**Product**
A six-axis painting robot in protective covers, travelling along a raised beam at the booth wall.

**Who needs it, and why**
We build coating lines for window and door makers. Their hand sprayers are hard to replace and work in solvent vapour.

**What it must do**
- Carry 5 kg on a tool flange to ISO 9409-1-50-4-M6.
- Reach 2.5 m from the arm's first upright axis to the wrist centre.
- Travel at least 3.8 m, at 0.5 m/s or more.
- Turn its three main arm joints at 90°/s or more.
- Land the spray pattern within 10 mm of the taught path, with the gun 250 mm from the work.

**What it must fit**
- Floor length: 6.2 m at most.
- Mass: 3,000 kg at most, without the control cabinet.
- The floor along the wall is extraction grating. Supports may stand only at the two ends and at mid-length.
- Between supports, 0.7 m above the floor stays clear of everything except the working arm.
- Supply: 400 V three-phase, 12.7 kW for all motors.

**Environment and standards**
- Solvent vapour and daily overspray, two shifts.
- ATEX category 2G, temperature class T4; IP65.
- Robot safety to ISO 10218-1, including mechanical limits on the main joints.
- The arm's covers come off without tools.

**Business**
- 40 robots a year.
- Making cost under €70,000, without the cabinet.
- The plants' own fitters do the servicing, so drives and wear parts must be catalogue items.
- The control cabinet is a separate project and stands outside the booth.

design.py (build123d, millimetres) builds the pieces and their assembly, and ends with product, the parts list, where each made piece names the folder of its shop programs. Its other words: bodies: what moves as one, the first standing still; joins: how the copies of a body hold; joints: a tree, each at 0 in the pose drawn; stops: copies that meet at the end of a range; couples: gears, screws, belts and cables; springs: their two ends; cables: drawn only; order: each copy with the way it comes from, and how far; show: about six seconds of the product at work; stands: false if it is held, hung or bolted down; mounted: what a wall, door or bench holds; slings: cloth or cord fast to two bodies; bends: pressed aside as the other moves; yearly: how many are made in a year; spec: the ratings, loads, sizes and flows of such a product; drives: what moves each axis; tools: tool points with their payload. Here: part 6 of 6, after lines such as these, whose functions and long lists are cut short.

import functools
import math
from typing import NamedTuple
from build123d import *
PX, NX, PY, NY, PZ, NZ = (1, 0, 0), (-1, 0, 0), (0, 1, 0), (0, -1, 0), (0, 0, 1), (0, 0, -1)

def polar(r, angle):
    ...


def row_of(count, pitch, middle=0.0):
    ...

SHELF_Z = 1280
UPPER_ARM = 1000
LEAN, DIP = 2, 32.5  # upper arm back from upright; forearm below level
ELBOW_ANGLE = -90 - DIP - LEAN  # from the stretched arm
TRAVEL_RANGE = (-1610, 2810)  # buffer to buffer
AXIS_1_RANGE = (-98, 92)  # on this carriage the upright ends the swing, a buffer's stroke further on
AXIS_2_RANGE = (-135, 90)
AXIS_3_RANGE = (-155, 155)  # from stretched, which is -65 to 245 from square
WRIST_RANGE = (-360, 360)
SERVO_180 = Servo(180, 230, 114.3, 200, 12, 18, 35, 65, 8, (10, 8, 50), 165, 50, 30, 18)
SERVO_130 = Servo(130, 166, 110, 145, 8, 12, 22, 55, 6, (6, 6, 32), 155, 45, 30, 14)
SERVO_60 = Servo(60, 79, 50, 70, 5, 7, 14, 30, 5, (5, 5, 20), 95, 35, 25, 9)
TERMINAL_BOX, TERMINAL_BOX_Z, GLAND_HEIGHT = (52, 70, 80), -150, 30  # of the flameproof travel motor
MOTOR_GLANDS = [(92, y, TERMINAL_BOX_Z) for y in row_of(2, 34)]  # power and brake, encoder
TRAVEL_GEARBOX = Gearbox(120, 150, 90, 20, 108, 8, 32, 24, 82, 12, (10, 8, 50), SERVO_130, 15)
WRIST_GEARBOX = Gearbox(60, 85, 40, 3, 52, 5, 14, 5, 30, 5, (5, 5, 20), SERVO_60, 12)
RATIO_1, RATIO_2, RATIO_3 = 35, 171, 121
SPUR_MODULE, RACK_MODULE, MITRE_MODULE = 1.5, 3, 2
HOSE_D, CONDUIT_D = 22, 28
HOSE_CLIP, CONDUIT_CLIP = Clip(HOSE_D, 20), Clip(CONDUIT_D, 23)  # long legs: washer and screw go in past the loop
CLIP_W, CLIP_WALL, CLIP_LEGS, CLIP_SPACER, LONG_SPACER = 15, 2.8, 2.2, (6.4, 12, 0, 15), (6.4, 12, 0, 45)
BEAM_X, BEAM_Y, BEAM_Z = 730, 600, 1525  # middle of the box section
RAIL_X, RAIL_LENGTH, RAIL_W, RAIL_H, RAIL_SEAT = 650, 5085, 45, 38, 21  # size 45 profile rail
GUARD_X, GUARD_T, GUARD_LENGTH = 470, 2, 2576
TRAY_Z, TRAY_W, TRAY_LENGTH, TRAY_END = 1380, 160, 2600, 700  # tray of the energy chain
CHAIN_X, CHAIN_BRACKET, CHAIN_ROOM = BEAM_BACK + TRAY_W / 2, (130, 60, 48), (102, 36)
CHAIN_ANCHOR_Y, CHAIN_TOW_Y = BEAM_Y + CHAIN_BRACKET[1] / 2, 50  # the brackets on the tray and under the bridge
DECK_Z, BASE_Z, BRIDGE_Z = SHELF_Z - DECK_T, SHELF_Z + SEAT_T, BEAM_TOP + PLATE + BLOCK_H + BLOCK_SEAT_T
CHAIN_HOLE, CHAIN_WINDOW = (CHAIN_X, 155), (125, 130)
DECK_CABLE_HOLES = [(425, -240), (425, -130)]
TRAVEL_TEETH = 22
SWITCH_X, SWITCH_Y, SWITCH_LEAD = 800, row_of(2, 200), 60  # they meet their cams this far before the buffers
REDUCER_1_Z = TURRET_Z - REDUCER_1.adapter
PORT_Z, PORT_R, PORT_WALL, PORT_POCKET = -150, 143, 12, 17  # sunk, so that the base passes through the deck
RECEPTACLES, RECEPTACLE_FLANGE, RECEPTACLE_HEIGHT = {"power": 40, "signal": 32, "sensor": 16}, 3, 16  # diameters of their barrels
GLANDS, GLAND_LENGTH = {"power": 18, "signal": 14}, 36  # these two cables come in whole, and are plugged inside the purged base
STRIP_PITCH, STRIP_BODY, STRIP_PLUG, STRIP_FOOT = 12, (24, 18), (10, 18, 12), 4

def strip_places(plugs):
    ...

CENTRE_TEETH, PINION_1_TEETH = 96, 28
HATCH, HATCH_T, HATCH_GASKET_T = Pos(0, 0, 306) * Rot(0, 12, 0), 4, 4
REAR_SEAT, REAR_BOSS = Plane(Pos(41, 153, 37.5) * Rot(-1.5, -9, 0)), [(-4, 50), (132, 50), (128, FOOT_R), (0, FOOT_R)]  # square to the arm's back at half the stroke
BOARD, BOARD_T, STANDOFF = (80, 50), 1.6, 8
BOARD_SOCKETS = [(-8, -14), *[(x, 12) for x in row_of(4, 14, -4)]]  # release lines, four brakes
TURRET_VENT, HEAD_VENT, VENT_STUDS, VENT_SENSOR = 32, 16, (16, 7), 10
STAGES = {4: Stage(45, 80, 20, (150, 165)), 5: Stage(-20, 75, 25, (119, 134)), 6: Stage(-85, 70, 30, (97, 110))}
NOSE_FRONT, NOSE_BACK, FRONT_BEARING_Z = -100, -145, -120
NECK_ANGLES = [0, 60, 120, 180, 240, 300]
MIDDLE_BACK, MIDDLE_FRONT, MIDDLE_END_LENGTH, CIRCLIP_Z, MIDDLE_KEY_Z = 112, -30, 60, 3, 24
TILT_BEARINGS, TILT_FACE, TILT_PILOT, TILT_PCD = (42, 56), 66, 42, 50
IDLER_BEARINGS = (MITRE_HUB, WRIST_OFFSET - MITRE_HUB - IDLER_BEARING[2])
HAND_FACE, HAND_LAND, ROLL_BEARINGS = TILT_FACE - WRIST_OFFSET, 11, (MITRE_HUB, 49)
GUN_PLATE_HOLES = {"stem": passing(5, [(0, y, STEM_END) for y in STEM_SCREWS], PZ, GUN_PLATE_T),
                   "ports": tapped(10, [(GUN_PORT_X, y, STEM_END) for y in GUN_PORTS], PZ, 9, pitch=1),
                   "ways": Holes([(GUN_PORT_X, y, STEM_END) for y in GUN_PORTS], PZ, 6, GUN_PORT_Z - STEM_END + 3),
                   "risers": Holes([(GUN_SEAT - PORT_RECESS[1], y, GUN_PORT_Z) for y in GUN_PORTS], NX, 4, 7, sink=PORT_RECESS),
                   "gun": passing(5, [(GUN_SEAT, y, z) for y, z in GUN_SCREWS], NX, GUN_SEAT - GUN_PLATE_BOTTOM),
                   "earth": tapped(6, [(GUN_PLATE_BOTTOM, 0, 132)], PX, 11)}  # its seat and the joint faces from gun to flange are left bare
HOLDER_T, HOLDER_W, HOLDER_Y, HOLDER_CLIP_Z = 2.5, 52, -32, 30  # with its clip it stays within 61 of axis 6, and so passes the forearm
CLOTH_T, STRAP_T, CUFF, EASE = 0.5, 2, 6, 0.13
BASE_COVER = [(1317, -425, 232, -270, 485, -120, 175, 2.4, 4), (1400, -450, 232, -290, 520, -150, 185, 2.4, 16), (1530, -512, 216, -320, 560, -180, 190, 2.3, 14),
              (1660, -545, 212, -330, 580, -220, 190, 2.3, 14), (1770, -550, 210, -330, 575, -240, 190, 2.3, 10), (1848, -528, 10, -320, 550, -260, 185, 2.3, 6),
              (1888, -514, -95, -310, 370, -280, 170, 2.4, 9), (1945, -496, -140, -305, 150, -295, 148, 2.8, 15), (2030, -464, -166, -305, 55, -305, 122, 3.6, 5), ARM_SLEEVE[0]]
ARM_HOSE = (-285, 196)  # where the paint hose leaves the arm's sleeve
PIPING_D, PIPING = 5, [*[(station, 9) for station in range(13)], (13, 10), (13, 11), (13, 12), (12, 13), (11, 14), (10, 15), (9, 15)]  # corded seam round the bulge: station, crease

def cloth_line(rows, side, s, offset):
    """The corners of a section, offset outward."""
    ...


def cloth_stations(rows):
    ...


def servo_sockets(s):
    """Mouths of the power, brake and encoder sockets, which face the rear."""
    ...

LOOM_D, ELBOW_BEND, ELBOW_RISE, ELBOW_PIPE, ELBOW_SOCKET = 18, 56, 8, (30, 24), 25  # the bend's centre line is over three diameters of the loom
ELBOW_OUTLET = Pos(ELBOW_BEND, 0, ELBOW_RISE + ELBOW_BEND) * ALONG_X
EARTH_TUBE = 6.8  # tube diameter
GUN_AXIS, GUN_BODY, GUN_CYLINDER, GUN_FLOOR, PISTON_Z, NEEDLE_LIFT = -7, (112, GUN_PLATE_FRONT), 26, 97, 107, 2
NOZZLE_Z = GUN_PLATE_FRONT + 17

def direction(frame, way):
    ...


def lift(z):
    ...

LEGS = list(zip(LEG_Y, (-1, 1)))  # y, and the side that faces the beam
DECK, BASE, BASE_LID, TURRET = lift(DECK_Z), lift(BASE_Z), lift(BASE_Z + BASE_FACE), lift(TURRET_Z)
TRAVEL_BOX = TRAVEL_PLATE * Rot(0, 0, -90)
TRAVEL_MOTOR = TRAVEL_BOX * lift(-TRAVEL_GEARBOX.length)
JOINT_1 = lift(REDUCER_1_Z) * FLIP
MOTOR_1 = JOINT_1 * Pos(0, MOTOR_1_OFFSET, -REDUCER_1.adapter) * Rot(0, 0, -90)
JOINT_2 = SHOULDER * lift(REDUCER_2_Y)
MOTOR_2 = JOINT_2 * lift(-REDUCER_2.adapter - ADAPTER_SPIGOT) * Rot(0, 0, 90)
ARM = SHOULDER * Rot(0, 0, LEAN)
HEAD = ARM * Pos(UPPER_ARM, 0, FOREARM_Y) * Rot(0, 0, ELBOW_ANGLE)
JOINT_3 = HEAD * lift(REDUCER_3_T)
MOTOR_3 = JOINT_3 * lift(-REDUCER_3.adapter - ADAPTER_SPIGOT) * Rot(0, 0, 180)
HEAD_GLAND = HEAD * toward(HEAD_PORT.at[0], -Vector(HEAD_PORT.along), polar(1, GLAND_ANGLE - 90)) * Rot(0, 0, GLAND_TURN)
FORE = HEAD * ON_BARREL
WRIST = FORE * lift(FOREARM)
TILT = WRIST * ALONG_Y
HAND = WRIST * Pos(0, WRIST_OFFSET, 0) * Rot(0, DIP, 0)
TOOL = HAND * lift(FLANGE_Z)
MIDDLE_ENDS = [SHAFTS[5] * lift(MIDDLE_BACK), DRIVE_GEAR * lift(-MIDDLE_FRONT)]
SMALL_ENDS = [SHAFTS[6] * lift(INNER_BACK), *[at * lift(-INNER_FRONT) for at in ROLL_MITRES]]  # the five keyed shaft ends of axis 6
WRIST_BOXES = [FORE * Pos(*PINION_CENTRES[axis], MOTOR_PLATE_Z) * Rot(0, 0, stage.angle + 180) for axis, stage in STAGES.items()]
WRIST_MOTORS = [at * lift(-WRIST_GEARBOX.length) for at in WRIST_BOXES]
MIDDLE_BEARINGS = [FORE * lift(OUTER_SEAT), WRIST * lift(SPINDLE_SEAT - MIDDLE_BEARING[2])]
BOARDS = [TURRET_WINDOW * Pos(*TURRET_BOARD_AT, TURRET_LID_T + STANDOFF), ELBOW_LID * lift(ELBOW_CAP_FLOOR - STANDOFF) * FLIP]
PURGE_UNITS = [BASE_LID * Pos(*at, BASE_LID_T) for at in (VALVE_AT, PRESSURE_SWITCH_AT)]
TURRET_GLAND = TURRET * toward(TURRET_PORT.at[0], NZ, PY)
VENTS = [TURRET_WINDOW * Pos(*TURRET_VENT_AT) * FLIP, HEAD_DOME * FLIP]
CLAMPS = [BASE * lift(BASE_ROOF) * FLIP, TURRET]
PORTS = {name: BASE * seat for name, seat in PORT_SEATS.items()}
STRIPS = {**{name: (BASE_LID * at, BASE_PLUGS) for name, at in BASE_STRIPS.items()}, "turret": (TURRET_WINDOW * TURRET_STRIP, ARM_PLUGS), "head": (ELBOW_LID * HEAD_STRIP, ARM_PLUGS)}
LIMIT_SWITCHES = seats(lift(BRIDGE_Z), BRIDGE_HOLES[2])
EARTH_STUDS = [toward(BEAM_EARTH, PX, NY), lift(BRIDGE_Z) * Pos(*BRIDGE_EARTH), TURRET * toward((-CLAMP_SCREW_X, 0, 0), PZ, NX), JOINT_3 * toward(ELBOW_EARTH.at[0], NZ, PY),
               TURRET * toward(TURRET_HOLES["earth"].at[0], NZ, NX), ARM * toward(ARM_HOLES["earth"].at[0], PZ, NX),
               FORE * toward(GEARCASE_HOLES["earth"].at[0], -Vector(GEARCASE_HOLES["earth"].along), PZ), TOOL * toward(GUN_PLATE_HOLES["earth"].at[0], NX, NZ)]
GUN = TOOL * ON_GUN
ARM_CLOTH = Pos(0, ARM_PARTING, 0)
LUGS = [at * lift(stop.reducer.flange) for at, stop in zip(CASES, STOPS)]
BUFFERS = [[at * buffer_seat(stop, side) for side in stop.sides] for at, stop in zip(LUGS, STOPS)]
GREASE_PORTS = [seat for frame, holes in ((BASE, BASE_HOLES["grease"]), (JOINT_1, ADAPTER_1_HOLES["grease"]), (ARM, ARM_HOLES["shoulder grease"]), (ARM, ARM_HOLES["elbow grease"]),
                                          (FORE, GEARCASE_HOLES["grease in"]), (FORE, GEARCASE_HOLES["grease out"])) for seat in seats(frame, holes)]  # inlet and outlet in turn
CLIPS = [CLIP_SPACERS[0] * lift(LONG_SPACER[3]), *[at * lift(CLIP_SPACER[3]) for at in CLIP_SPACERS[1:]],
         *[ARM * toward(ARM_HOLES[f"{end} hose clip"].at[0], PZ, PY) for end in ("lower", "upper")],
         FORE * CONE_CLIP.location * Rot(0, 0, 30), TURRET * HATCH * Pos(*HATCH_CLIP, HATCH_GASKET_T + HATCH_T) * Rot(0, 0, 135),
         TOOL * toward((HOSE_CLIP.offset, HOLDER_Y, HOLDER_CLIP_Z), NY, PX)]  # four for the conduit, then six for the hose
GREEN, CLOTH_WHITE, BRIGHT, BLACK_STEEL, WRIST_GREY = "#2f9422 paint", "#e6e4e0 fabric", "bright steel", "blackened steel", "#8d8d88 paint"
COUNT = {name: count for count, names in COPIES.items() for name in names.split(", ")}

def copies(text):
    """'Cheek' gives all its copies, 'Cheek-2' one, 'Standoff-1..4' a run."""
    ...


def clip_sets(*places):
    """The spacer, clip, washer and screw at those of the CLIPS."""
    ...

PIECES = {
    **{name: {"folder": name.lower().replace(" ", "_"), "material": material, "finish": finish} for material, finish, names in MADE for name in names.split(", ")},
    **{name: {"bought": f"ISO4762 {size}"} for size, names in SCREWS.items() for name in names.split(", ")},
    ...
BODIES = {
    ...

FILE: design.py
    "tool": "Tool flange, Flange spacer, Roll mitre-4, Mitre shim-4, Small key-9..10, End washer-5, End screw-5, Flange bearing inner, Flange dowel, Gun bracket, Hose holder, Bracket screw, Gun plate, "
            "Stem screw, Gun fitting, Port O-ring, Spray gun, Air cap, Gun spring, Gun screw, Holder nut, Earth lug-8, Earth washer-8, Earth screw-8, " + clip_sets(10),
    "needle": "Gun needle",
    **{f"pinion {axis}": f"{name} pinion, Wrist gearbox output-{axis - 3}, Small bearing inner-{axis - 3}" for axis, name in ((4, "Outer"), (5, "Middle"), (6, "Inner"))},
    **{f"rotor {axis}": f"Small rotor-{axis - 3}, Wrist gearbox sun-{axis - 3}" for axis in STAGES},
}


def joined(how, first, others):
    return [[copies(first)[0], other, how] for other in copies(others)]


def hinge(name, on, moves, frame, span=None, drawn=0):
    return {"name": name, "type": "hinge", "on": on, "moves": moves, "at": frame.position, "axis": direction(frame, PZ), **({"range": [end - drawn for end in span]} if span else {})}


def couple(follows, drive, ratio, between, **more):
    return {"follows": follows, "drive": drive, "ratio": ratio, "between": copies(between), **more}

def put(text, way=None, travel=0):
    return {"put": [text] if text[0] == "@" else copies(text), **({"from": way, "travel": travel} if travel else {})}


def led(text, *path):
    return {"put": copies(text), "path": path}


def group(name, *steps):
    return {"group": name, "steps": list(steps)}


def tied(text):
    return {"put": copies(text), "in_place": "tied"}


def bearing(size, k):
    return f"{size} bearing outer-{k}, {size} bearing inner-{k}"


def servo(size, k=1):
    return ", ".join(f"{size} {part}-{k}" for part in ("stator", "rotor", "brake", "encoder"))


def reducer(joint):
    return ", ".join(f"{joint} reducer {part}" for part in ("case", "output", "bearing", "seal"))


AHEAD, BEHIND, GUNWARD = direction(FORE, PZ), direction(FORE, NZ), direction(HAND, PZ)


def leg_welds(k):
    return (joined("weld", f"Riser face-{2 * k + 1}", f"Leg plate-{3 * k + 1}..{3 * k + 2}, Leg side-{3 * k + 1}..{3 * k + 2}, Riser tube-{2 * k + 1}..{2 * k + 2}")
            + joined("weld", f"Riser face-{2 * k + 2}", f"Leg plate-{3 * k + 1}..{3 * k + 2}, Leg side-{3 * k + 1}..{3 * k + 2}")
            + [weld for plate in ("face", "back") for weld in joined("weld", f"Trestle {plate}-{k + 1}", f"Leg plate-{3 * k + 3}, Leg side-{3 * k + 3}, Trestle rim-{k + 1}")])


def leg_steps(k):
    outward = (0, -LEGS[k][1], 0)
    return [group(f"trestle {k + 1}", put(f"Trestle face-{k + 1}"), put(f"Trestle rim-{k + 1}", outward, 50), put(f"Leg side-{3 * k + 3}", PX, 50), put(f"Trestle back-{k + 1}", outward, 50),
                  put(f"Leg plate-{3 * k + 3}", NZ, 50)),
            group(f"leg {k + 1}", put(f"Riser face-{2 * k + 1}"), put(f"Riser tube-{2 * k + 1}..{2 * k + 2}", NY, 50), put(f"Leg side-{3 * k + 1}..{3 * k + 2}", NY, 150),
                  put(f"Riser face-{2 * k + 2}", NY, 50), put(f"Leg plate-{3 * k + 1}", NZ, 50), put(f"Leg plate-{3 * k + 2}", PZ, 50), put(f"@trestle {k + 1}", PZ, 50),
                  put(f"Leg screw-{4 * k + 1}..{4 * k + 4}", PZ, 70), put(f"Leg nut-{4 * k + 1}..{4 * k + 4}", NZ, 30), put(f"Travel buffer-{k + 1}", (0, LEGS[k][1], 0), 30)),
            put(f"@leg {k + 1}", outward, 200), *[put(f"Beam {part}-{6 * k + 1}..{6 * k + 6}", (0, LEGS[k][1], 0), 50) for part in ("washer", "screw")],
            *[led(f"Beam dowel-{2 * k + j}", (0, 70 * LEGS[k][1], 0), (x, 0, 0)) for j, x in ((1, -400), (2, 400))]]


def key_steps(name, k, shaft, rise, *way_out):
    """The k-th pair of keys."""
    return [led(f"{name}-{2 * k - j}", direction(shaft, side) * rise, *way_out) for j, side in ((1, PX), (0, NX))]


def keyed_end(k, gear):
    """Keys, gear, washer and screw on the k-th shaft end of axis 6; a mitre has a shim behind it."""
    outward = direction(SMALL_ENDS[k - 1], NZ)
    shim = [put(f"Mitre shim-{k - 1}", outward, 80)] if k > 1 else []
    return [*shim, *key_steps("Small key", k, SMALL_ENDS[k - 1], 6), put(gear, outward, 80), put(f"End washer-{k}", outward, 80), put(f"End screw-{k}", outward, 80)]


def clip_steps(*places):
    return [put(name, direction(CLIPS[k - 1], PZ), 100) for k in places for name in copies(clip_sets(k))]


def lug_group(k, name, dowels, buffers):
    steps = [put(name), put(dowels, direction(LUGS[k], NZ), 30)]
    for j, (buffer, at) in enumerate(zip(copies(buffers), BUFFERS[k]), sum(map(len, BUFFERS[:k]))):
        steps += [put(buffer, direction(at, PZ), 20), put(f"Buffer screw-{2 * j + 1}..{2 * j + 2}", direction(at, PZ), 100)]
    return group(name.lower(), *steps)


def grease_steps(k):
    return [put(f"Grease {part}-{k}", direction(at, PZ), 100) for part, at in zip(("nipple", "plug"), GREASE_PORTS[2 * k - 2:])]


def port_steps(name, piece):
    k = list(RECEPTACLES).index(name)
    return [put(text, direction(PORTS[name], PZ), 50) for text in (piece, f"Connector screw-{4 * k + 1}..{4 * k + 4}")]


def earth_steps(k):
    return [put(f"Earth {part}-{k}", direction(EARTH_STUDS[k - 1], PZ), 20) for part in ("lug", "washer", "screw")]


def clamp_steps(k):
    return [put(f"{name}-{k}", direction(CLAMPS[k - 1], PZ), 260) for name in ("Harness clamp", "Clamp screw")]


def wrist_drive_steps(k, name):
    return [group(f"drive {k + 3}", put(servo("Small", k)), put(f"Wrist gearbox-{k}, Wrist gearbox output-{k}, Wrist gearbox sun-{k}", AHEAD, 50), put(f"Small motor screw-{4 * k - 3}..{4 * k}", BEHIND, 160)),
            put(f"@drive {k + 3}", BEHIND, 300), put(f"Wrist gearbox screw-{4 * k - 3}..{4 * k}", AHEAD, 40), put(f"{name} pinion", AHEAD, 110)]


# The weldments are painted before anything is screwed to them
ORDER = [
    put("Beam"), put("Rail pad-1", PZ, 30), put("Rail pad-2", NZ, 30), put("Rack bar", NX, 30), put("End plate-1", PY, 30), put("End plate-2", NY, 30), put("Switch cam, Lifting lug", PZ, 30),
    {"put": copies("Rail seat, Rack seat"), "in_place": "poured"},
    put("Rail-1", PZ, 50), put("Rail-2", NZ, 80), put("Rail screw-3..49", PZ, 60), put("Rail screw-52..98", NZ, 60), put("Rail strip-1", PZ, 10), put("Rail strip-2", NZ, 10),
    put("Rail block", NY, 2400),
    put("Rail end-1", PZ, 50), put("Rail end-2", NZ, 80), put("Rail screw-1..2", PZ, 60), put("Rail screw-50..51", NZ, 60), put("End strip-1", PZ, 10), put("End strip-2", NZ, 10),
    put("Rack", NZ, 60), put("Rack screw", NZ, 60),
    *leg_steps(0), *leg_steps(1),
    group("post", put("Post"), put("Post plate-1", NZ, 30), put("Post plate-2", PZ, 30)), put("@post", PX, 300), put("Post screw", NZ, 50),
    put("Chain tray", PX, 100), put("Tray screw", PX, 170),
    put("Chain bracket-1", PZ, 80), put("Chain screw-1..4", PZ, 80), put("Chain nut", NZ, 20),

    group("travel drive", put(servo("Flameproof")), put("Travel gearbox, Travel gearbox output, Travel gearbox sun", PZ, 80), put("Medium motor screw-1..4", NZ, 250),
          put("Gearbox plate", PZ, 90), put("Travel gearbox screw", PZ, 90), put("Travel spacer", PZ, 70), put("Travel pinion", PZ, 70), put("Travel pinion washer", PZ, 10), put("Travel pinion screw", PZ, 35)),
    group("carriage", put("Deck"), put("Cheek-1", PY, 30), put("Bridge", PZ, 100), put("Carriage skin", NX, 350), put("Cheek-2", NY, 30), put("Limit switch", NZ, 50), put("Deck grommet", NZ, 130)),
    # The carriage passes 5 clear of the blocks, above and below. Their screws stay finger-tight until the seats have cured.
    put("@carriage", NX, 750), put("Jack screw-1..2", PZ, 50), put("Jack screw-3..4", NZ, 50), put("Bridge screw", PZ, 100), put("Deck screw", NZ, 150),
    {"put": copies("Block seat, Base seat"), "in_place": "poured"}, put("Chain bracket-2", NZ, 60), put("Chain screw-5..8", NZ, 80),
    put("@travel drive", NZ, 200), put("Gearbox plate washer", NZ, 420), put("Gearbox plate screw", NZ, 420), put("Rack oiler", NZ, 160),
    put("Guard post-7..12", NX, 80), led("Guard-2", (0, GUARD_LENGTH, 0), (-300, 0, 0)), put("Guard screw-7..12", NX, 130), put("Guard post-1..6", NX, 80), put("Guard-1", NX, 300),
    put("Guard screw-1..6", NX, 130), led("Guard brush-2", (0, GUARD_LENGTH, 0), (15, 0, 0), (0, 0, -100)), led("Guard brush-1", (15, 0, 0), (0, 0, -100)),
    *earth_steps(1), *earth_steps(2),

    group("turret drive", put("Turret adapter"), put("Cable tube seal", PZ, 20), put("Turret dowel", PZ, 20), *earth_steps(3), *clamp_steps(2),
          put(servo("Medium", 1), PZ, 80), put("Medium motor screw-5..8", PZ, 240),
          put("Turret spacer", NZ, 100), put("Turret pinion", NZ, 100), put("Turret pinion washer", NZ, 50), put("Turret pinion screw", NZ, 60), put(reducer("Turret") + ", Centre gear", NZ, 110)),
    group("shoulder drive", put("Shoulder adapter"), put(servo("Large"), NY, 80), put("Large motor screw", NY, 360), put("Shoulder input gear", PY, 80), put("Shoulder input screw", PY, 50),
          put(reducer("Shoulder"), PY, 80)),
    group("elbow drive", put("Elbow adapter"), *earth_steps(4), put(servo("Medium", 2), NY, 70), put("Medium motor screw-9..12", NY, 240), put("Elbow input gear", PY, 70), put("Elbow input screw", PY, 40),
          put(reducer("Elbow"), PY, 70)),
    group("base lid", put("Base lid"), put("Purge valve, Pressure switch, Power connector, Signal connector", PZ, 20), put("Valve screw, Strip screw-1..4", PZ, 90), put("Base gasket", PZ, 90)),
    group("turret lid", put("Turret lid"), put("Turret vent", PY, 30), put("Turret vent nut", NY, 20), put("Standoff-1..4", NY, 20), put("Brake board-1", NY, 20), put("Board screw-1..4", NY, 20),
          put("Arm connector-1", NY, 20), put("Strip screw-5..6", NY, 40), put("Turret gasket", NY, 40)),
    lug_group(0, "Turret lug", "Joint dowel-1..4", "Stop buffer"), lug_group(1, "Shoulder lug", "Joint dowel-8..11", "Shoulder buffer"), lug_group(2, "Elbow lug", "Elbow dowel-1..4", "Elbow buffer"),
    group("elbow cap", put("Elbow cap"), put("Test plug", NY, 20), put("Standoff-5..8", PY, 20), put("Brake board-2", PY, 20), put("Board screw-5..8", PY, 20),
          put("Arm connector-2", PY, 20), put("Strip screw-7..8", PY, 40), put("Elbow gasket", PY, 30)),

    group("outer shaft", put("Outer tube"), put("Spindle", AHEAD, 30), put("Outer end", BEHIND, 30), put("Spindle seal", BEHIND, 1300), put(bearing("Large", 2), BEHIND, 1300)),
    group("middle shaft", put("Middle tube"), put("Middle end-1", BEHIND, 30), put("Middle end-2", AHEAD, 30)),
    group("inner shaft", put("Inner tube"), put("Inner end-1", BEHIND, 30), put("Inner end-2", AHEAD, 30)),
    group("motor plate", put("Motor plate"), *wrist_drive_steps(1, "Outer"), *wrist_drive_steps(2, "Middle"), *wrist_drive_steps(3, "Inner")),
    group("gear case", put("Gear case"), put("Gear case seal", AHEAD, 20)),
    group("forearm", put("Forearm tube"), put("Forearm cone", BEHIND, 30), put("Forearm nose", AHEAD, 30), put("@gear case", BEHIND, 20), put("Cone screw", AHEAD, 110),
          put("@outer shaft", AHEAD, 1300),  # a foil sleeve takes the seal's lip over thread and key seats
          put(bearing("Large", 1), BEHIND, 110), *key_steps("Large key", 1, FORE, 8, BEHIND * 120), put("Outer wheel", BEHIND, 100), put("Lock nut", BEHIND, 80),
          put("@middle shaft", AHEAD, 1400), put("Middle spring", BEHIND, 90), put("Middle shim", AHEAD, 60), put(bearing("Middle", 1), BEHIND, 90), put(bearing("Middle", 2), AHEAD, 60),
          *key_steps("Middle key", 1, MIDDLE_ENDS[0], 4, BEHIND * 90), *key_steps("Middle key", 2, MIDDLE_ENDS[1], 4, AHEAD * 50),
          put("Middle wheel", BEHIND, 80), put("Drive mitre", AHEAD, 50), put("Circlip-1", BEHIND, 40), put("Circlip-2", AHEAD, 20),
          put("@inner shaft", AHEAD, 1420), put("Inner spring", BEHIND, 50), put("Inner shim", AHEAD, 40),
          put(bearing("Shaft", 1), BEHIND, 50), put(bearing("Shaft", 2), AHEAD, 40), *keyed_end(1, "Inner wheel"), *keyed_end(2, "Roll mitre-1"),
          *[put(bearing("Small", k), BEHIND, 100) for k in (1, 2, 3)], put("Motor plate dowel", BEHIND, 20), put("@motor plate", BEHIND, 110), put("Motor plate screw", BEHIND, 270)),

    group("tool flange", put("Tool flange"), put("Flange dowel", GUNWARD, 20)),
    group("hand", put("Hand body"), put("Wear sleeve", NY, 15), put(bearing("Flange", 1), -GUNWARD, 90), put("Flange spacer", GUNWARD, 40), put(bearing("Flange", 2), GUNWARD, 30),
          put("Flange seal", GUNWARD, 20), put("@tool flange", GUNWARD, 70), *keyed_end(5, "Roll mitre-4"), put("Tilt dowel", NY, 20)),
    group("idler", put("Tilt mitre"), put(bearing("Large", 3), PY, 50),
          put("Idler shaft", PY, 90), put("Idler spacer", NY, 50), put(bearing("Idler", 1), NY, 40), put(bearing("Idler", 2), PY, 40), *keyed_end(4, "Roll mitre-3")),
    group("wrist cap", put("Wrist cap"), put("Wrist O-ring", PY, 15)),
    group("hand cap", put("Hand cap"), put("Hand O-ring", GUNWARD, 15)),
    # The body is warmed to 60 C for the outer rings. For the second inner ring the tilt mitre stands on a tube anvil, through the cap's bore.
    group("wrist", put("Wrist body"), put("Tilt shim-1", NY, 120), put("Tilt shim-2", PY, 30),
          put("@idler", NY, 180), put(bearing("Large", 4), PY, 60), put("Wrist seal", PY, 50), put("@hand", PY, 60),
          put("Tilt screw", NY, 140), *keyed_end(3, "Roll mitre-2"), put("@wrist cap", NY, 20), put("Wrist cap screw", NY, 20), put("@hand cap", -GUNWARD, 30), put("Hand cap screw", -GUNWARD, 30)),

    group("head cover", put("Head cover"), put("Head vent", BEHIND, 25), put("Head vent nut", AHEAD, 150)),
    group("head", put("Elbow head"), put("@elbow drive", PY, 260), put("Elbow case screw", PY, 110), put("@elbow lug", PY, 50), put("Elbow lug screw", PY, 110),
          put("@forearm", AHEAD, 300), put("Gear case screw", AHEAD, 110), put("Conduit elbow-2", direction(HEAD_GLAND, PZ), 40), put("Conduit elbow screw-3..4", direction(HEAD_GLAND, PZ), 14)),
    group("robot", put("Turret"), *earth_steps(5), put("Conduit elbow-1", NZ, 30), put("Conduit elbow screw-1..2", NZ, 90),
          put("@turret drive", NZ, 250), put("Turret case screw", NZ, 200), put("@turret lug", NZ, 80), put("Turret lug screw", NZ, 200),
          group("base", put("Base"), put("Joint dowel-5..7", PZ, 40), put("Turret stop", PZ, 30), put("Stop screw-1..2", PZ, 70), put("Base dowel", NZ, 30),
                *port_steps("sensor", "Sensor connector"), put("Purge fitting", direction(PORTS["air"], PZ), 40)),
          put("@base", NZ, 60), put("Turret output screw", NZ, 310),
          put("@shoulder drive", PY, 450), put("Shoulder case screw", PY, 170), put("@shoulder lug", PY, 80), put("Shoulder lug screw", PY, 170),
          group("upper arm", put("Upper arm"), put("Joint dowel-12..15, Elbow dowel-5", NY, 40), put("Shoulder stop", NY, 30), put("Stop screw-3..4", NY, 70)),
          put("@upper arm", PY, 140), put("Shoulder output screw", PY, 160),
          put("@head", NY, 60), put("Elbow output screw", PY, 130), put("@wrist", AHEAD, 90),
          *[put(f"Neck screw-{k + 1}", direction(WRIST, (*polar(1, a), 0)), 25) for k, a in enumerate(NECK_ANGLES)],
          *[step for k in range(1, 5) for step in grease_steps(k)], *earth_steps(6), *earth_steps(7),
          # All chambers are still open. The harness goes up axis 1; the conduit, with the loom in it, goes through the upper arm, and the loom's plugs through both elbows.
          *clamp_steps(1), tied("Cable tie"), *clip_steps(5, 1, 2, 3, 4, 6, 7, 8),
          # Everything is plugged in, and then the covers close.
          put("@elbow cap", NY, 40), put("Elbow cap screw", NY, 40), put("Head gasket", BEHIND, 70), put("@head cover", BEHIND, 70), put("Head ring", BEHIND, 160), put("Head cover screw", BEHIND, 160),
          put("Shoulder gasket", NY, 100), put("Shoulder cover", NY, 100), put("Shoulder ring", NY, 100), put("Shoulder cover screw", NY, 120),
          *[put(name, direction(HATCH, PZ), 30) for name in ("Hatch gasket", "Hatch", "Hatch screw")], *clip_steps(9),
          put("@turret lid", PY, 70), put("Turret lid screw", PY, 60), put("Rear buffer", REAR_SEAT.z_dir, 30)),
    put("@robot", PZ, 700), put("Base screw", NZ, 160),
    *port_steps("power", "Power gland"), *port_steps("signal", "Signal gland"), put("@base lid", NZ, 100), put("Base lid screw", NZ, 30),

    put("Gun bracket", GUNWARD, 20), put("Hose holder", GUNWARD, 80), put("Bracket screw", GUNWARD, 100),
    *clip_steps(10), put("Holder nut", direction(CLIPS[9], NZ), 15),
    group("gun plate", put("Gun plate"), *[put(f"Gun fitting-{k}", -GUNWARD, 20) for k in range(1, 5)]), put("@gun plate", GUNWARD, 30), put("Stem screw", GUNWARD, 80),
    put("Port O-ring", PZ, 50), put("Spray gun, Air cap, Gun needle, Gun spring", PZ, 50), put("Gun screw", NZ, 40), *earth_steps(8),
    put("Skirt", NX, 400), put("Skirt washer-1..2", PY, 10), put("Skirt washer-3..4", NY, 10), put("Skirt screw-1..2", PY, 20), put("Skirt screw-3..4", NY, 20),
    # The covers arrive sewn, are wrapped round, and close along one seam with hook-and-loop tape
    *[tied(f"{cover} {side}") for cover in ("Arm sleeve", "Rear sleeve", "Front sleeve", "Base cover") for side in ("far", "near")],
    tied("Lower arm strap, Upper arm strap, Elbow strap, Forearm strap, Wrist strap"),
]


def on(body, frame, *points):
    return [(body, (frame * Pos(*p)).position) for p in points]


def cable(d, finish, *runs):
    """A cable that runs smoothly through the points of its runs."""
    bodies, points = zip(*[stop for run in runs for stop in run])
    legs = [(b - a).normalized() / (b - a).length for a, b in zip(points, points[1:])]
    return {"d": d, "finish": finish, "through": [[body, p, (a + b).normalized()] for body, p, a, b in zip(bodies, points, legs[:1] + legs, legs + legs[-1:])]}


def plug(body, motor, s, k):
    """The end of a lead in a motor's power (0), brake (1) or encoder (2) socket."""
    mouth = Vector(servo_sockets(s)[k])
    return on(body, motor, mouth - Vector(0, 0, 8), mouth)


def board_plug(body, board, k):
    return on(body, BOARDS[board], *[(*BOARD_SOCKETS[k], BOARD_T + z) for z in (0, 10)])


def motor_leads(body, motor, s, d, harness, brake, way):
    """Power and encoder leads out of the harness, and the brake's lead from its board."""
    return [cable(size, finish, start, way, plug(body, motor, s, k)) for k, (size, finish, start) in enumerate(((d, POWER, harness), (3, RUBBER, brake), (4, SIGNAL, harness)))]


def from_chain(lane):
    """Out of the strain relief of the chain's bracket, and up through the bridge."""
    x, z = LANES[lane]
    end, r = CHAIN_BRACKET[1] / 2, 80
    return on("carriage", Pos(CHAIN_X + x, CHAIN_TOW_Y, BRIDGE_Z - CHAIN_BRACKET[2] / 2), (0, -end, z), (0, end - 8, z),
              *[(0, end + y, r + rise) for y, rise in (polar(r - z, a) for a in (-90, -45, 0))])


def over_carriage(lane, y, top, hole):
    """From the energy chain over the bridge, down behind the skin and through the deck."""
    return from_chain(lane) + on("carriage", WORLD, (850 + LANES[lane][0], (CHAIN_HOLE[1] + y) / 2, top), (700, y, top - 45), (570, y, 1915), (470, y, 1865), (420, y, 1740),
                                 (*hole, 1400), (*hole, DECK_Z - 10))


def clipped(body, k, way=1):
    """Through the k-th of the CLIPS."""
    clip = CONDUIT_CLIP if k <= COUNT["Conduit clip"] else HOSE_CLIP
    return on(body, CLIPS[k - 1], *[(-clip.offset, way * y, clip.d / 2 + CLIP_WALL) for y in row_of(2, CLIP_W)])


def from_port(name):
    return on("carriage", PORTS[name], (0, 0, -PORT_WALL), (0, 0, -40))


def to_port(name, height):
    return on("carriage", PORTS[name], (0, 0, height + 70), (0, 0, height))


def from_strip(body, name):
    """Where the sockets' cores leave a plug strip."""
    at, plugs = STRIPS[name]
    return on(body, at, *[(strip_places(plugs)[0], 0, STRIP_BODY[1] + z) for z in (-1, 5)])


def to_strip(body, name, d, finish, start, lean=(0, 0, 5)):
    """A cable's tails, one to each plug."""
    at, plugs = STRIPS[name]
    tops = [Vector(x, 0, STRIP_BODY[1] + STRIP_PLUG[2]) for x in strip_places(plugs)[1:]]
    return [cable(d, finish, start, on(body, at, top + lean, top)) for top in tops]


def through_elbow(body, gland):
    """From inside the wall, round the bend and into the conduit."""
    bend = [(ELBOW_BEND + x, 0, ELBOW_RISE + z) for x, z in (polar(ELBOW_BEND, a) for a in range(180, 89, -15))]
    return on(body, gland, (0, 0, -20), (0, 0, ELBOW_RISE - 1), *bend) + on(body, gland * ELBOW_OUTLET, (0, 0, 1), (0, 0, ELBOW_SOCKET))


def earth_lug(body, k):
    return on(body, EARTH_STUDS[k - 1], (14, 0, EARTH_TUBE / 2), (24, 0, EARTH_TUBE / 2))


def through_axis_1(x, y=0):
    return on("carriage", WORLD, (x + 15, y, 1190), (x, y, SHELF_Z - 20), (x, y, REDUCER_1_Z)) + on("turret", TURRET, (x, y, 5), (x, y, 30))


WORLD, RUBBER, POWER, SIGNAL, AIR, EARTH = Location(), "black rubber", "orange plastic", "grey plastic", "blue plastic", "green-yellow plastic"
CHAIN_BEND, CHAIN_STRAND = -940, 43
CHAIN_LOW, CHAIN_HIGH = TRAY_Z + GUARD_T + CHAIN_BRACKET[2] / 2, BRIDGE_Z - CHAIN_BRACKET[2] / 2
LANES = {"limit 1": (-47, 10), "limit 2": (-47, -10), "sensor": (-47, 0), "hose": (-31, 0), "air": (-13, 8), "earth": (-13, -10), "signal": (0, 8), "encoder": (0, -8),
         "power": (18, 0), "travel": (38, 0)}  # across and up in the chain
HOSE_END = (0, HOLDER_Y - HOSE_D / 2 - CLIP_WALL, HOLDER_CLIP_Z + CLIP_W / 2)
(MOTOR_HOLE_X, MOTOR_HOLE_Y), (BASE_HOLE_X, BASE_HOLE_Y) = DECK_CABLE_HOLES
IN_TURRET, IN_HEAD = on("turret", TURRET, (0, 0, 30), (0, 4, 48)), from_strip("forearm", "head")
LOOM_END = on("turret", TURRET, (-125, -55, 95), (-100, -35, 102))
TO_WRIST_MOTORS = on("forearm", HEAD, (-72, 5, -103), (-64, 42, -84)) + on("forearm", FORE, (-45, -45, -85), (-28, -15, -125))
TO_MOTOR_2 = on("turret", TURRET, (-70, -5, 150), (-92, -75, 225), (-150, -118, 266)) + on("turret", MOTOR_2, (96, -60, -130), (95, -64, -174))
FOREARM_HOSE = (clipped("forearm", 8, -1) + on("forearm", FORE, (69, 3, 285), (68, 0, 330), (68, 0, 800), (76, -8, 1110)) + on("forearm", WORLD, (-1392, -195, 2175))
                + on("wrist", WORLD, (-1452, -215, 2029)) + on("hand", WORLD, (-1515, -220, 1946), (-1612, -225, 1916))
                + on("tool", WORLD, (-1705, -230, 1964), (-1732, -210, 2047), (-1698, -160, 2104), (-1645, -100, 2075)) + on("tool", TOOL, (*HOSE_END[:2], -5)) + clipped("tool", 10))
CABLES = [
    *[cable(CHAIN_STRAND, "black plastic",
            on("frame", Pos(x, 0), (0, BEAM_Y, CHAIN_LOW), (0, CHAIN_BEND + 20, CHAIN_LOW), (0, CHAIN_BEND, CHAIN_LOW), (0, CHAIN_BEND - (CHAIN_HIGH - CHAIN_LOW) / 2, (CHAIN_LOW + CHAIN_HIGH) / 2),
               (0, CHAIN_BEND, CHAIN_HIGH), (0, CHAIN_BEND + 20, CHAIN_HIGH)), on("carriage", Pos(x, CHAIN_TOW_Y - CHAIN_BRACKET[1] / 2, CHAIN_HIGH), (0, -20, 0), (0, 0, 0)))
      for x in row_of(3, CHAIN_STRAND, CHAIN_X)],  # bought energy chain 130 x 48 between its brackets; as it rolls, it is drawn as three strands
    cable(4.6, EARTH, on("frame", EARTH_STUDS[0], (14, 0, EARTH_TUBE / 2), (45, 0, EARTH_TUBE / 2)), on("frame", Pos(CHAIN_X + LANES["earth"][0], BEAM_Y, CHAIN_LOW), (0, 70, 0), (0, 0, 0))),
    cable(4.6, EARTH, on("carriage", EARTH_STUDS[1], (14, 0, EARTH_TUBE / 2), (40, 0, EARTH_TUBE / 2), (60, -3, 12), (105, -70, 70)), from_chain("earth")[::-1]),
    cable(18, RUBBER, over_carriage("power", -130, 2030, (BASE_HOLE_X, BASE_HOLE_Y - 13)), on("carriage", WORLD, (330, -175, 1140)), to_port("power", GLAND_LENGTH), from_port("power")[:1]),
    cable(14, RUBBER, over_carriage("signal", -80, 2010, (BASE_HOLE_X + 10, BASE_HOLE_Y + 4)), to_port("signal", GLAND_LENGTH), from_port("signal")[:1]),
    cable(10, RUBBER, over_carriage("air", -40, 1995, (BASE_HOLE_X - 14, BASE_HOLE_Y + 4)), on("carriage", WORLD, (360, 30, 1140)), to_port("air", 18)),
    cable(7, AIR, over_carriage("sensor", -20, 1975, (BASE_HOLE_X - 2, BASE_HOLE_Y + 16)), on("carriage", WORLD, (340, 110, 1160)), to_port("sensor", RECEPTACLE_FLANGE)),
    *[cable(d, RUBBER, over_carriage(lane, -230 + dx, 2000 + dx, (MOTOR_HOLE_X + dx, MOTOR_HOLE_Y)), on("carriage", Pos(dx, 0, sag), (460, -250, 1110), (535, -170, 920), (575, -40, 810), (535, 70, 835)),
            on("carriage", TRAVEL_MOTOR * Pos(*gland), (0, 0, -GLAND_HEIGHT - 5), (0, 0, 0))) for gland, lane, d, dx, sag in zip(MOTOR_GLANDS, ("travel", "encoder"), (14, 10), (-12, 12), (0, 30))],
    *[cable(5, AIR, from_chain(f"limit {k + 1}"), on("carriage", WORLD, (SWITCH_X + 50, at.position.Y + 30, BRIDGE_Z + 85)), on("carriage", at, (0, 0, -58), (0, 0, -40))) for k, at in enumerate(LIMIT_SWITCHES)],
    cable(10, AIR, from_port("air"), on("carriage", PURGE_UNITS[0], (40, 0, 24), (12, 0, 24))),
    cable(4, AIR, from_port("sensor"), on("carriage", PURGE_UNITS[0], (35, -5, 115), (0, 0, 86), (0, 0, 76))),
    cable(4, AIR, from_port("sensor"), on("carriage", PURGE_UNITS[1], (40, 10, 90), (0, 0, 58), (0, 0, 48))),
    *[tail for name, d, finish in (("power", 6, POWER), ("signal", 4, SIGNAL)) for tail in to_strip("carriage", name, d, finish, on("carriage", PORTS[name], (0, 0, -6), (0, 0, -PORT_WALL)))],
    cable(16, POWER, from_strip("carriage", "power"), through_axis_1(-9)),  # loose cores in a braid, which twist between the two clamps
    cable(14, SIGNAL, from_strip("carriage", "signal"), through_axis_1(9)),
    cable(5, AIR, from_port("sensor"), through_axis_1(1, 9)),
    cable(6, AIR, on("carriage", PURGE_UNITS[0], (-12, 0, 24), (-35, 0, 26), (-58, -25, 70)), through_axis_1(1, -8.5), IN_TURRET[1:], TO_MOTOR_2, on("turret", MOTOR_2, (88, -40, -212))),
    cable(4, AIR, IN_TURRET, on("turret", VENTS[0], (0, 0, -60), (0, 0, -VENT_STUDS[0] - VENT_SENSOR))),
    cable(4, AIR, IN_HEAD, TO_WRIST_MOTORS, on("forearm", VENTS[1], (0, 0, -50), (0, 0, -VENT_STUDS[1] - VENT_SENSOR))),
    cable(6, RUBBER, IN_TURRET, on("turret", TURRET, (50, 10, 130)), board_plug("turret", 0, 0)[::-1]),
    *motor_leads("turret", MOTOR_1, SERVO_130, 7, IN_TURRET, board_plug("turret", 0, 2) + on("turret", TURRET, (70, 15, 140), (10, 25, 105)), on("turret", TURRET, (-45, 22, 130), (-55, 18, 185), (-22, -5, 208))),
    *motor_leads("turret", MOTOR_2, SERVO_180, 8, IN_TURRET, board_plug("turret", 0, 1) + on("turret", TURRET, (0, 20, 235)), TO_MOTOR_2 + on("turret", MOTOR_2, (97, -43, -197))),
    cable(4.6, EARTH, on("turret", EARTH_STUDS[2], (14, 0, EARTH_TUBE / 2), (26, 0, 5), (36, 0, 20)), IN_TURRET[:1]),
    cable(4.6, EARTH, on("forearm", EARTH_STUDS[3], (14, 0, EARTH_TUBE / 2), (24, 0, 5)), on("forearm", HEAD, (-73, 34, 95), (-73, 34, -35), (-72, 0, -85)), IN_HEAD[::-1]),
    *[cable(d, finish, IN_TURRET, on("turret", TURRET, (-10, 10, 92), (-14, 20, 117)), from_strip("turret", "turret")[::-1]) for d, finish in ((10, POWER), (9, SIGNAL), (4, AIR))],
    cable(LOOM_D, RUBBER, LOOM_END[::-1], on("turret", TURRET, (-190, -88, 97), (-232, -96, 73)), through_elbow("turret", TURRET_GLAND)),
    cable(LOOM_D, RUBBER, through_elbow("forearm", HEAD_GLAND)),
    *to_strip("turret", "turret", 6, RUBBER, LOOM_END), *to_strip("forearm", "head", 6, RUBBER, on("forearm", HEAD_GLAND, (0, 0, -14), (0, 0, -20)) + on("forearm", HEAD, (-55, -28, -115)), (-8, -3, 5)),
    cable(4.6, EARTH, on("turret", EARTH_STUDS[4], (14, 0, EARTH_TUBE / 2), (22, 0, EARTH_TUBE / 2), (34, 0, 18)), on("turret", WORLD, (-292, 0, 1450), (-258, 70, 1420), (-250, 180, 1414), (-268, 275, 1490), (-310, 275, 1640)),
          on("upper arm", ARM, (-60, -80, 230)), on("upper arm", EARTH_STUDS[5], (45, 0, 25), (22, 0, EARTH_TUBE / 2), (14, 0, EARTH_TUBE / 2))),
    # Conduit and hose are clipped on both sides of each joint. They pass it close to its axis, in a free bow, and cross the arm's plane where the arm never comes.
    cable(CONDUIT_D, RUBBER, on("turret", TURRET_GLAND * ELBOW_OUTLET, (0, 0, 3), (0, 0, ELBOW_SOCKET)), clipped("turret", 1),
          on("turret", WORLD, (-244, 80, 1445), (-240, 175, 1440), (-246, 262, 1490), (-262, 282, 1590), (-290, 250, 1680)),
          on("upper arm", ARM, (40, 0, 192)), clipped("upper arm", 2, -1), on("upper arm", ARM, (240, 0, 176), (400, -25, 163), (700, -20, 135), (840, 0, 138)), clipped("upper arm", 3, -1),
          on("upper arm", ARM, (UPPER_ARM + 40, -1, 154), (UPPER_ARM + 86, -22, 224)),
          on("forearm", HEAD, (40, 110, 445), (200, 160, 425), (350, 110, 380), (420, 62, 310), (430, 60, 230)), on("forearm", FORE, (20, 150, 400), (105, 105, 290)), clipped("forearm", 4, -1),
          on("forearm", WORLD, (-397, -64, 2948), (-269, -70, 3055), (-205, -167, 3084), (-192, -243, 3037), (-182, -282, 2937)), on("forearm", HEAD_GLAND * ELBOW_OUTLET, (0, 0, ELBOW_SOCKET), (0, 0, 3))),
    cable(6, RUBBER, IN_HEAD, on("forearm", WORLD, (-236, -249, 2704)), board_plug("forearm", 1, 0)[::-1]),
    *motor_leads("forearm", MOTOR_3, SERVO_130, 7, IN_HEAD, board_plug("forearm", 1, 1) + on("forearm", HEAD, (-58, -12, -114)), on("forearm", HEAD, (-71, -12, -78))),
    *[lead for k, (motor, stage) in enumerate(zip(WRIST_MOTORS, STAGES.values()))
      for lead in motor_leads("forearm", motor, SERVO_60, 5, IN_HEAD, board_plug("forearm", 1, k + 2) + on("forearm", HEAD, (-48, -10, -118)),
                              TO_WRIST_MOTORS + on("forearm", FORE, (*polar(12, stage.angle), -152)))],
    cable(HOSE_D, RUBBER, from_chain("hose"), on("carriage", WORLD, (830, 100, 2040), (593, 0, 2053), (337, 0, 1977), (140, 20, 1866)), on("turret", WORLD, (0, 40, 1836)), clipped("turret", 9),
          on("turret", WORLD, (-118, -110, 1860), (-120, -228, 1795), (-130, -255, 1600), (-190, -190, 1490), (-208, -90, 1482)), clipped("turret", 5),
          on("turret", WORLD, (-205, 170, 1472), (-208, 275, 1500), (-235, 308, 1600), (-270, 308, 1690)), on("upper arm", ARM, (60, 0, 290)), clipped("upper arm", 6, -1),
          on("upper arm", WORLD, (-305, 239, 2080), (-305, 208, 2340), (*ARM_HOSE, 2560)), clipped("upper arm", 7, -1), on("upper arm", ARM, (UPPER_ARM - 20, -35, 225)),
          on("forearm", HEAD, (120, 70, 385), (250, 105, 370), (355, 70, 335), (388, 52, 260)), on("forearm", FORE, (-45, 165, 370), (-30, 120, 275), (25, 118, 212), (80, 75, 208)),
          FOREARM_HOSE),  # paint and air, in one antistatic sheath
    cable(4.6, EARTH, earth_lug("forearm", 7), on("forearm", FORE, (66, 106, 175), (76, 86, 202)), FOREARM_HOSE,
          on("tool", TOOL, (-8, -46, 58), (-36, -40, 72), (-52, -18, 80), (-50, -2, 94)), earth_lug("tool", 8)[::-1]),  # the gun's earth passes the wrist inside that sheath
    *[cable(6, "light grey plastic", on("tool", TOOL, HOSE_END, Vector(HOSE_END) + (-4, 0, 12), (-50, -48, 62), (-sag, (y - 50) / 2, 35), (-62, y, 18), (x, y, z - 30), (x, y, z - 10)))
      for (x, y, z), sag in zip(GUN_PLATE_HOLES["ports"].at, (95, 105, 115, 122))],
    cable(PIPING_D, CLOTH_WHITE, on("turret", ARM_CLOTH, *[cloth_line(BASE_COVER, -1, cloth_stations(BASE_COVER)[station], CLOTH_T + PIPING_D / 2)[k] for station, k in PIPING])),
]

product = {
    "name": "Six-axis painting robot on a raised travel beam",
    "yearly": 40,
    "pieces": PIECES,
    "bodies": {name: copies(text) for name, text in BODIES.items()},
    "joins": [
        # MAG fillet welds on beam, legs and carriage; TIG on the forearm and its shafts, dressed flush.
        *leg_welds(0), *leg_welds(1), *joined("weld", "Post", "Post plate"), *joined("weld", "Beam", "End plate, Rail pad, Rack bar, Switch cam, Lifting lug"),
        *joined("weld", "Cheek-1", "Deck, Bridge, Carriage skin"), *joined("weld", "Cheek-2", "Deck, Bridge, Carriage skin"),
        *joined("weld", "Forearm tube", "Forearm cone, Forearm nose"), *joined("weld", "Outer tube", "Spindle, Outer end"), *joined("weld", "Middle tube", "Middle end"),
        *joined("weld", "Inner tube", "Inner end"),
        *joined("press", "Turret adapter", "Cable tube seal"), *joined("press", "Forearm nose", "Spindle seal"), *joined("press", "Wrist body", "Wrist seal"), *joined("press", "Hand body", "Flange seal"),
        *joined("press", "Base", "Base dowel"), *joined("press", "Tool flange", "Flange dowel"), *joined("press", "Turret adapter", "Turret dowel"),
        *joined("press", "Gear case", "Motor plate dowel"), *joined("press", "Forearm nose", "Large bearing outer-2"), *joined("press", "Wrist body", "Large bearing outer-3..4"),
        *joined("press", "Outer end", "Large bearing inner-1"), *joined("press", "Spindle", "Large bearing inner-2"), *joined("press", "Tilt mitre", "Large bearing inner-3..4"),

        *joined("press", "Middle end-1", "Middle bearing inner-1"), *joined("press", "Middle end-2", "Middle bearing inner-2"),
        *joined("press", "Hand body", "Wear sleeve, Tilt dowel"), *joined("press", "Gear case", "Gear case seal"),
        *joined("press", "Middle end-1", "Middle wheel"), *joined("press", "Middle end-2", "Drive mitre"),
        *joined("glue", "Bridge", "Block seat-1..2"), *joined("glue", "Deck", "Block seat-3..4, Base seat"),
        *joined("press", "Trestle face-1", "Beam dowel-1..2"), *joined("press", "Trestle face-2", "Beam dowel-3..4"), *joined("press", "Base", "Joint dowel-5..7"),
        *joined("press", "Turret lug", "Joint dowel-1..4"), *joined("press", "Shoulder lug", "Joint dowel-8..11"), *joined("press", "Elbow lug", "Elbow dowel-1..4"),
        *joined("press", "Upper arm", "Joint dowel-12..15, Elbow dowel-5"),
        *joined("glue", "Rack seat", "Rack bar"), *[bond for k in (1, 2) for bond in joined("glue", f"Rail seat-{k}", f"Rail pad-{k}") + joined("glue", f"Rail strip-{k}", f"Rail-{k}")],
        *joined("glue", "End strip-1", "Rail end-1"), *joined("glue", "End strip-2", "Rail end-2"),
        *joined("clamp", "Guard brush-1", "Guard-1"), *joined("clamp", "Guard brush-2", "Guard-2"),
        *joined("snap", "Circlip-1", "Middle end-1"), *joined("snap", "Circlip-2", "Middle end-2"),
        *joined("tie", "Cable tie-1", "Harness clamp-1"), *joined("tie", "Cable tie-2", "Harness clamp-2"),
        # One of the two seams of each pair is hook-and-loop tape
        *[seam for cover in ("Base cover", "Arm sleeve", "Rear sleeve", "Front sleeve") for seam in joined("sew", f"{cover} near", f"{cover} far")],
        *[seam for side in ("near", "far") for seam in joined("sew", f"Base cover {side}", f"Arm sleeve {side}") + joined("sew", f"Rear sleeve {side}", f"Front sleeve {side}")],
        *joined("tie", "Lower arm strap", "Arm sleeve near"), *joined("tie", "Upper arm strap", "Arm sleeve near, Upper arm"), *joined("tie", "Elbow strap", "Rear sleeve near"),
        *joined("tie", "Forearm strap", "Rear sleeve near"), *joined("tie", "Wrist strap", "Front sleeve near, Forearm tube"),
    ],
    # The controller keeps the arm out of the beam, the carriage and the wall, and the wrist's three turns within the hose's loop.
    "joints": [
        {"name": "travel", "type": "slide", "on": "frame", "moves": "carriage", "at": [RAIL_X, 0, BRIDGE_Z], "axis": PY, "range": TRAVEL_RANGE},
        hinge("axis 1", "carriage", "turret", lift(REDUCER_1_Z), AXIS_1_RANGE),
        hinge("axis 2", "turret", "upper arm", JOINT_2, AXIS_2_RANGE, LEAN),
        hinge("axis 3", "upper arm", "forearm", JOINT_3, AXIS_3_RANGE, ELBOW_ANGLE),
        hinge("axis 4", "forearm", "wrist", WRIST * lift(FRONT_BEARING_Z), WRIST_RANGE),
        hinge("axis 5", "wrist", "hand", TILT * lift(TILT_BEARINGS[1]), WRIST_RANGE, DIP),
        hinge("axis 6", "hand", "tool", HAND * lift(ROLL_BEARINGS[1]), WRIST_RANGE),
        {"name": "needle", "type": "slide", "on": "tool", "moves": "needle", "at": (GUN * lift(PISTON_Z)).position, "axis": -GUNWARD, "range": [0, NEEDLE_LIFT]},
        hinge("travel pinion", "carriage", "travel pinion", TRAVEL_BOX), hinge("travel rotor", "carriage", "travel rotor", TRAVEL_MOTOR),
        hinge("centre gear", "turret", "centre gear", JOINT_1), hinge("rotor 1", "turret", "rotor 1", MOTOR_1),
        hinge("rotor 2", "turret", "rotor 2", MOTOR_2), hinge("rotor 3", "forearm", "rotor 3", MOTOR_3),
        hinge("middle shaft", "wrist", "middle shaft", MIDDLE_BEARINGS[1]), hinge("inner shaft", "middle shaft", "inner shaft", WRIST * lift(MIDDLE_FRONT)),
        hinge("idler", "hand", "idler", TILT * lift(IDLER_BEARINGS[0])),
        *[hinge(f"pinion {axis}", "forearm", f"pinion {axis}", at) for axis, at in zip(STAGES, WRIST_BOXES)],
        *[hinge(f"rotor {axis}", "forearm", f"rotor {axis}", at) for axis, at in zip(STAGES, WRIST_MOTORS)],
    ],
    # The hard stops of axes 1 to 3 lie just past their ranges; the wrist has none.
    "stops": [{"joint": "travel", "at": TRAVEL_RANGE[1], "between": ["Cheek-1", "Travel buffer-1"]}, {"joint": "travel", "at": TRAVEL_RANGE[0], "between": ["Cheek-2", "Travel buffer-2"]},
              {"joint": "needle", "at": 0, "between": ["Gun needle-1", "Air cap-1"]}, {"joint": "needle", "at": NEEDLE_LIFT, "between": ["Gun needle-1", "Spray gun-1"]}],
    "springs": [{"copy": "Gun spring-1", "from": ["tool", (GUN * lift(GUN_FLOOR)).position], "to": ["needle", (GUN * lift(PISTON_Z)).position]}],
    "couples": [
        couple("travel pinion", "travel", -math.degrees(2 / (TRAVEL_TEETH * RACK_MODULE)), "Travel pinion, Rack"),
        couple("travel rotor", "travel pinion", TRAVEL_GEARBOX.ratio, "Travel gearbox sun, Travel gearbox output", unit=True),
        couple("centre gear", "axis 1", -RATIO_1, "Centre gear, Turret reducer output", unit=True),
        couple("rotor 1", "centre gear", -CENTRE_TEETH / PINION_1_TEETH, "Turret pinion, Centre gear"),
        couple("rotor 2", "axis 2", RATIO_2, "Shoulder input gear, Shoulder reducer output", unit=True),
        couple("rotor 3", "axis 3", -RATIO_3, "Elbow input gear, Elbow reducer output", unit=True),
        couple("middle shaft", "axis 5", 1, "Drive mitre, Tilt mitre"),
        couple("idler", "axis 6", 1, "Roll mitre-3, Roll mitre-4"),
        couple("inner shaft", "idler", 1, "Roll mitre-1, Roll mitre-2"),
        # The wrist is a differential: pinion 5 turns with axes 4 + 5, and pinion 6 with 4 + 5 + 6; here each follows its own axis
        *[couple(f"pinion {axis}", shaft, -STAGES[axis].wheel / STAGES[axis].pinion, f"{name} pinion, {name} wheel")
          for axis, shaft, name in ((4, "axis 4", "Outer"), (5, "middle shaft", "Middle"), (6, "inner shaft", "Inner"))],
        *[couple(f"rotor {axis}", f"pinion {axis}", WRIST_GEARBOX.ratio, f"Wrist gearbox sun-{axis - 3}, Wrist gearbox output-{axis - 3}", unit=True) for axis in STAGES],
    ],
    # Motor torque x ratio x 0.8 through the cycloidal reducers; the wrist is rated by its gears.
    "drives": [
        {"joint": "travel", "by": ["Flameproof stator-1", "Flameproof rotor-1"], "rated": 3000, "peak": 7000, "speed": 575, "brake": True},
        {"joint": "axis 1", "by": ["Medium stator-1", "Medium rotor-1"], "rated": 740, "peak": 2200, "speed": 100, "brake": True},
        {"joint": "axis 2", "by": ["Large stator-1", "Large rotor-1"], "rated": 2390, "peak": 7100, "speed": 100, "brake": True},
        {"joint": "axis 3", "by": ["Medium stator-2", "Medium rotor-2"], "rated": 745, "peak": 1960, "speed": 120, "brake": True},
        {"joint": "axis 4", "by": ["Small stator-1", "Small rotor-1"], "rated": 30, "peak": 75, "speed": 360, "brake": True},
        {"joint": "axis 5", "by": ["Small stator-2", "Small rotor-2"], "rated": 25, "peak": 60, "speed": 400, "brake": True, "with": "axis 4"},
        {"joint": "axis 6", "by": ["Small stator-3", "Small rotor-3"], "rated": 12, "peak": 25, "speed": 450, "brake": True, "with": "axis 5"},
    ],
    "tools": [{"on": "Tool flange-1", "at": TOOL.position, "payload_kg": 5}],
    # The base cover hangs from the arm's strap and is only draped over the turret
    "slings": [["Base cover near-1", "turret", "upper arm"], ["Base cover far-1", "turret", "upper arm"]],
    # It is limp, not springy, where it brushes the carriage
    "bends": [[cloth, other] for cloth in copies("Base cover near, Base cover far") for other in copies("Carriage skin, Cheek, Base, Turret stop, Grease nipple-1")],
    # The controller stands in its own cabinet; its lines arrive through the energy chain. On its stop buttons, the booth's door switches and the purge monitor the drives
    # halt and hold the arm until the brakes have closed, and are then cut (stop category 1). It fuses each rail, and each drive watches its motor's current and thermistor.
    # Rails: seven servo drives, 3 x 400 V (axis 2 40 A peak; travel, axes 1 and 3 17 A each; wrist 4 A each); brakes, 24 V 10 A for 4.5 A drawn; encoders, 5 V 1 A; NAMUR barriers, 8 V 3 mA.
    # Axes 1 to 6: the power and the signal cable enter the base through Ex e glands. Every plug lies in a purged chamber and is dead until the purge has ended.
    # Power and earth go through the power connector, encoders through the signal connector, and up axis 1; for axes 3 to 6 on from Arm connector-1 through the conduit to Arm connector-2.
    # Their brakes: 24 V from the safety contactor, and a release line back to each drive, through the signal connector and Brake board-1 (axes 1, 2) or Brake board-2 (axes 3 to 6).
    # With the drives off, a key switch and a hold-to-run button on the cabinet open one chosen brake.
    # Travel motor, flameproof as it stands in booth air: one cable for power and brake and one for the encoder, straight from its drive.
    # Earth: beam, carriage, turret, upper arm and head are bonded, and a lead of its own runs from the gear case to the gun plate.
    # Intrinsically safe, each behind its own barrier, in screened blue cables: the limit switches and, through the sensor connector, the purge valve (12 V 35 mA), the pressure switch and both vents' sensors.
    # Purge air: the valve blows into the base, and on up axis 1, and by a tube into the far end of the shoulder cover. It leaves by the turret's vent and, through the conduit, by the head's.
    # Nothing else is switched on until each vent has measured five volumes of its chamber. The bypass then keeps 300 Pa; under 50 Pa in base, turret or head the power is cut.
    "cables": CABLES,
    "order": ORDER,
    "show": [
        {"move": {"axis 2": -12, "axis 3": 40, "axis 5": -28}, "seconds": 0.8},
        {"move": {"needle": NEEDLE_LIFT}, "seconds": 0.1},
        {"move": {"travel": 600}, "seconds": 1.6},
        {"move": {"axis 1": -48, "axis 2": -22, "axis 3": 20, "axis 4": 50, "axis 5": 15, "axis 6": -90}, "seconds": 0.9},
        {"move": {"axis 1": 48, "axis 4": -50, "axis 6": 45}, "seconds": 1.5},
        {"move": {"needle": 0}, "seconds": 0.1},
        {"move": {"travel": 0, "axis 1": 0, "axis 2": 0, "axis 3": 0, "axis 4": 0, "axis 5": 0, "axis 6": 0}, "seconds": 1.6},
    ],
    "stands": False,
    "mounted": ["Leg plate-1", "Leg plate-4", "Post plate-1"],  # on four floor anchors each, levelled and grouted
    "spec": {"grams": 2630000, "volts": 400, "watts": 12700, "ip": 65, "mates": [["Tool flange-1", "PCD 50"]],
             "flows": [{"of": "paint", "bar": 3, "in": (TOOL * Pos(*GUN_PLATE_HOLES["ports"].at[1]) * lift(-14)).position, "out": (GUN * lift(NOZZLE_Z - 0.5)).position,
                        "open": {"needle": NEEDLE_LIFT}, "shut": {"needle": 0}, "bore": 1}]},
}
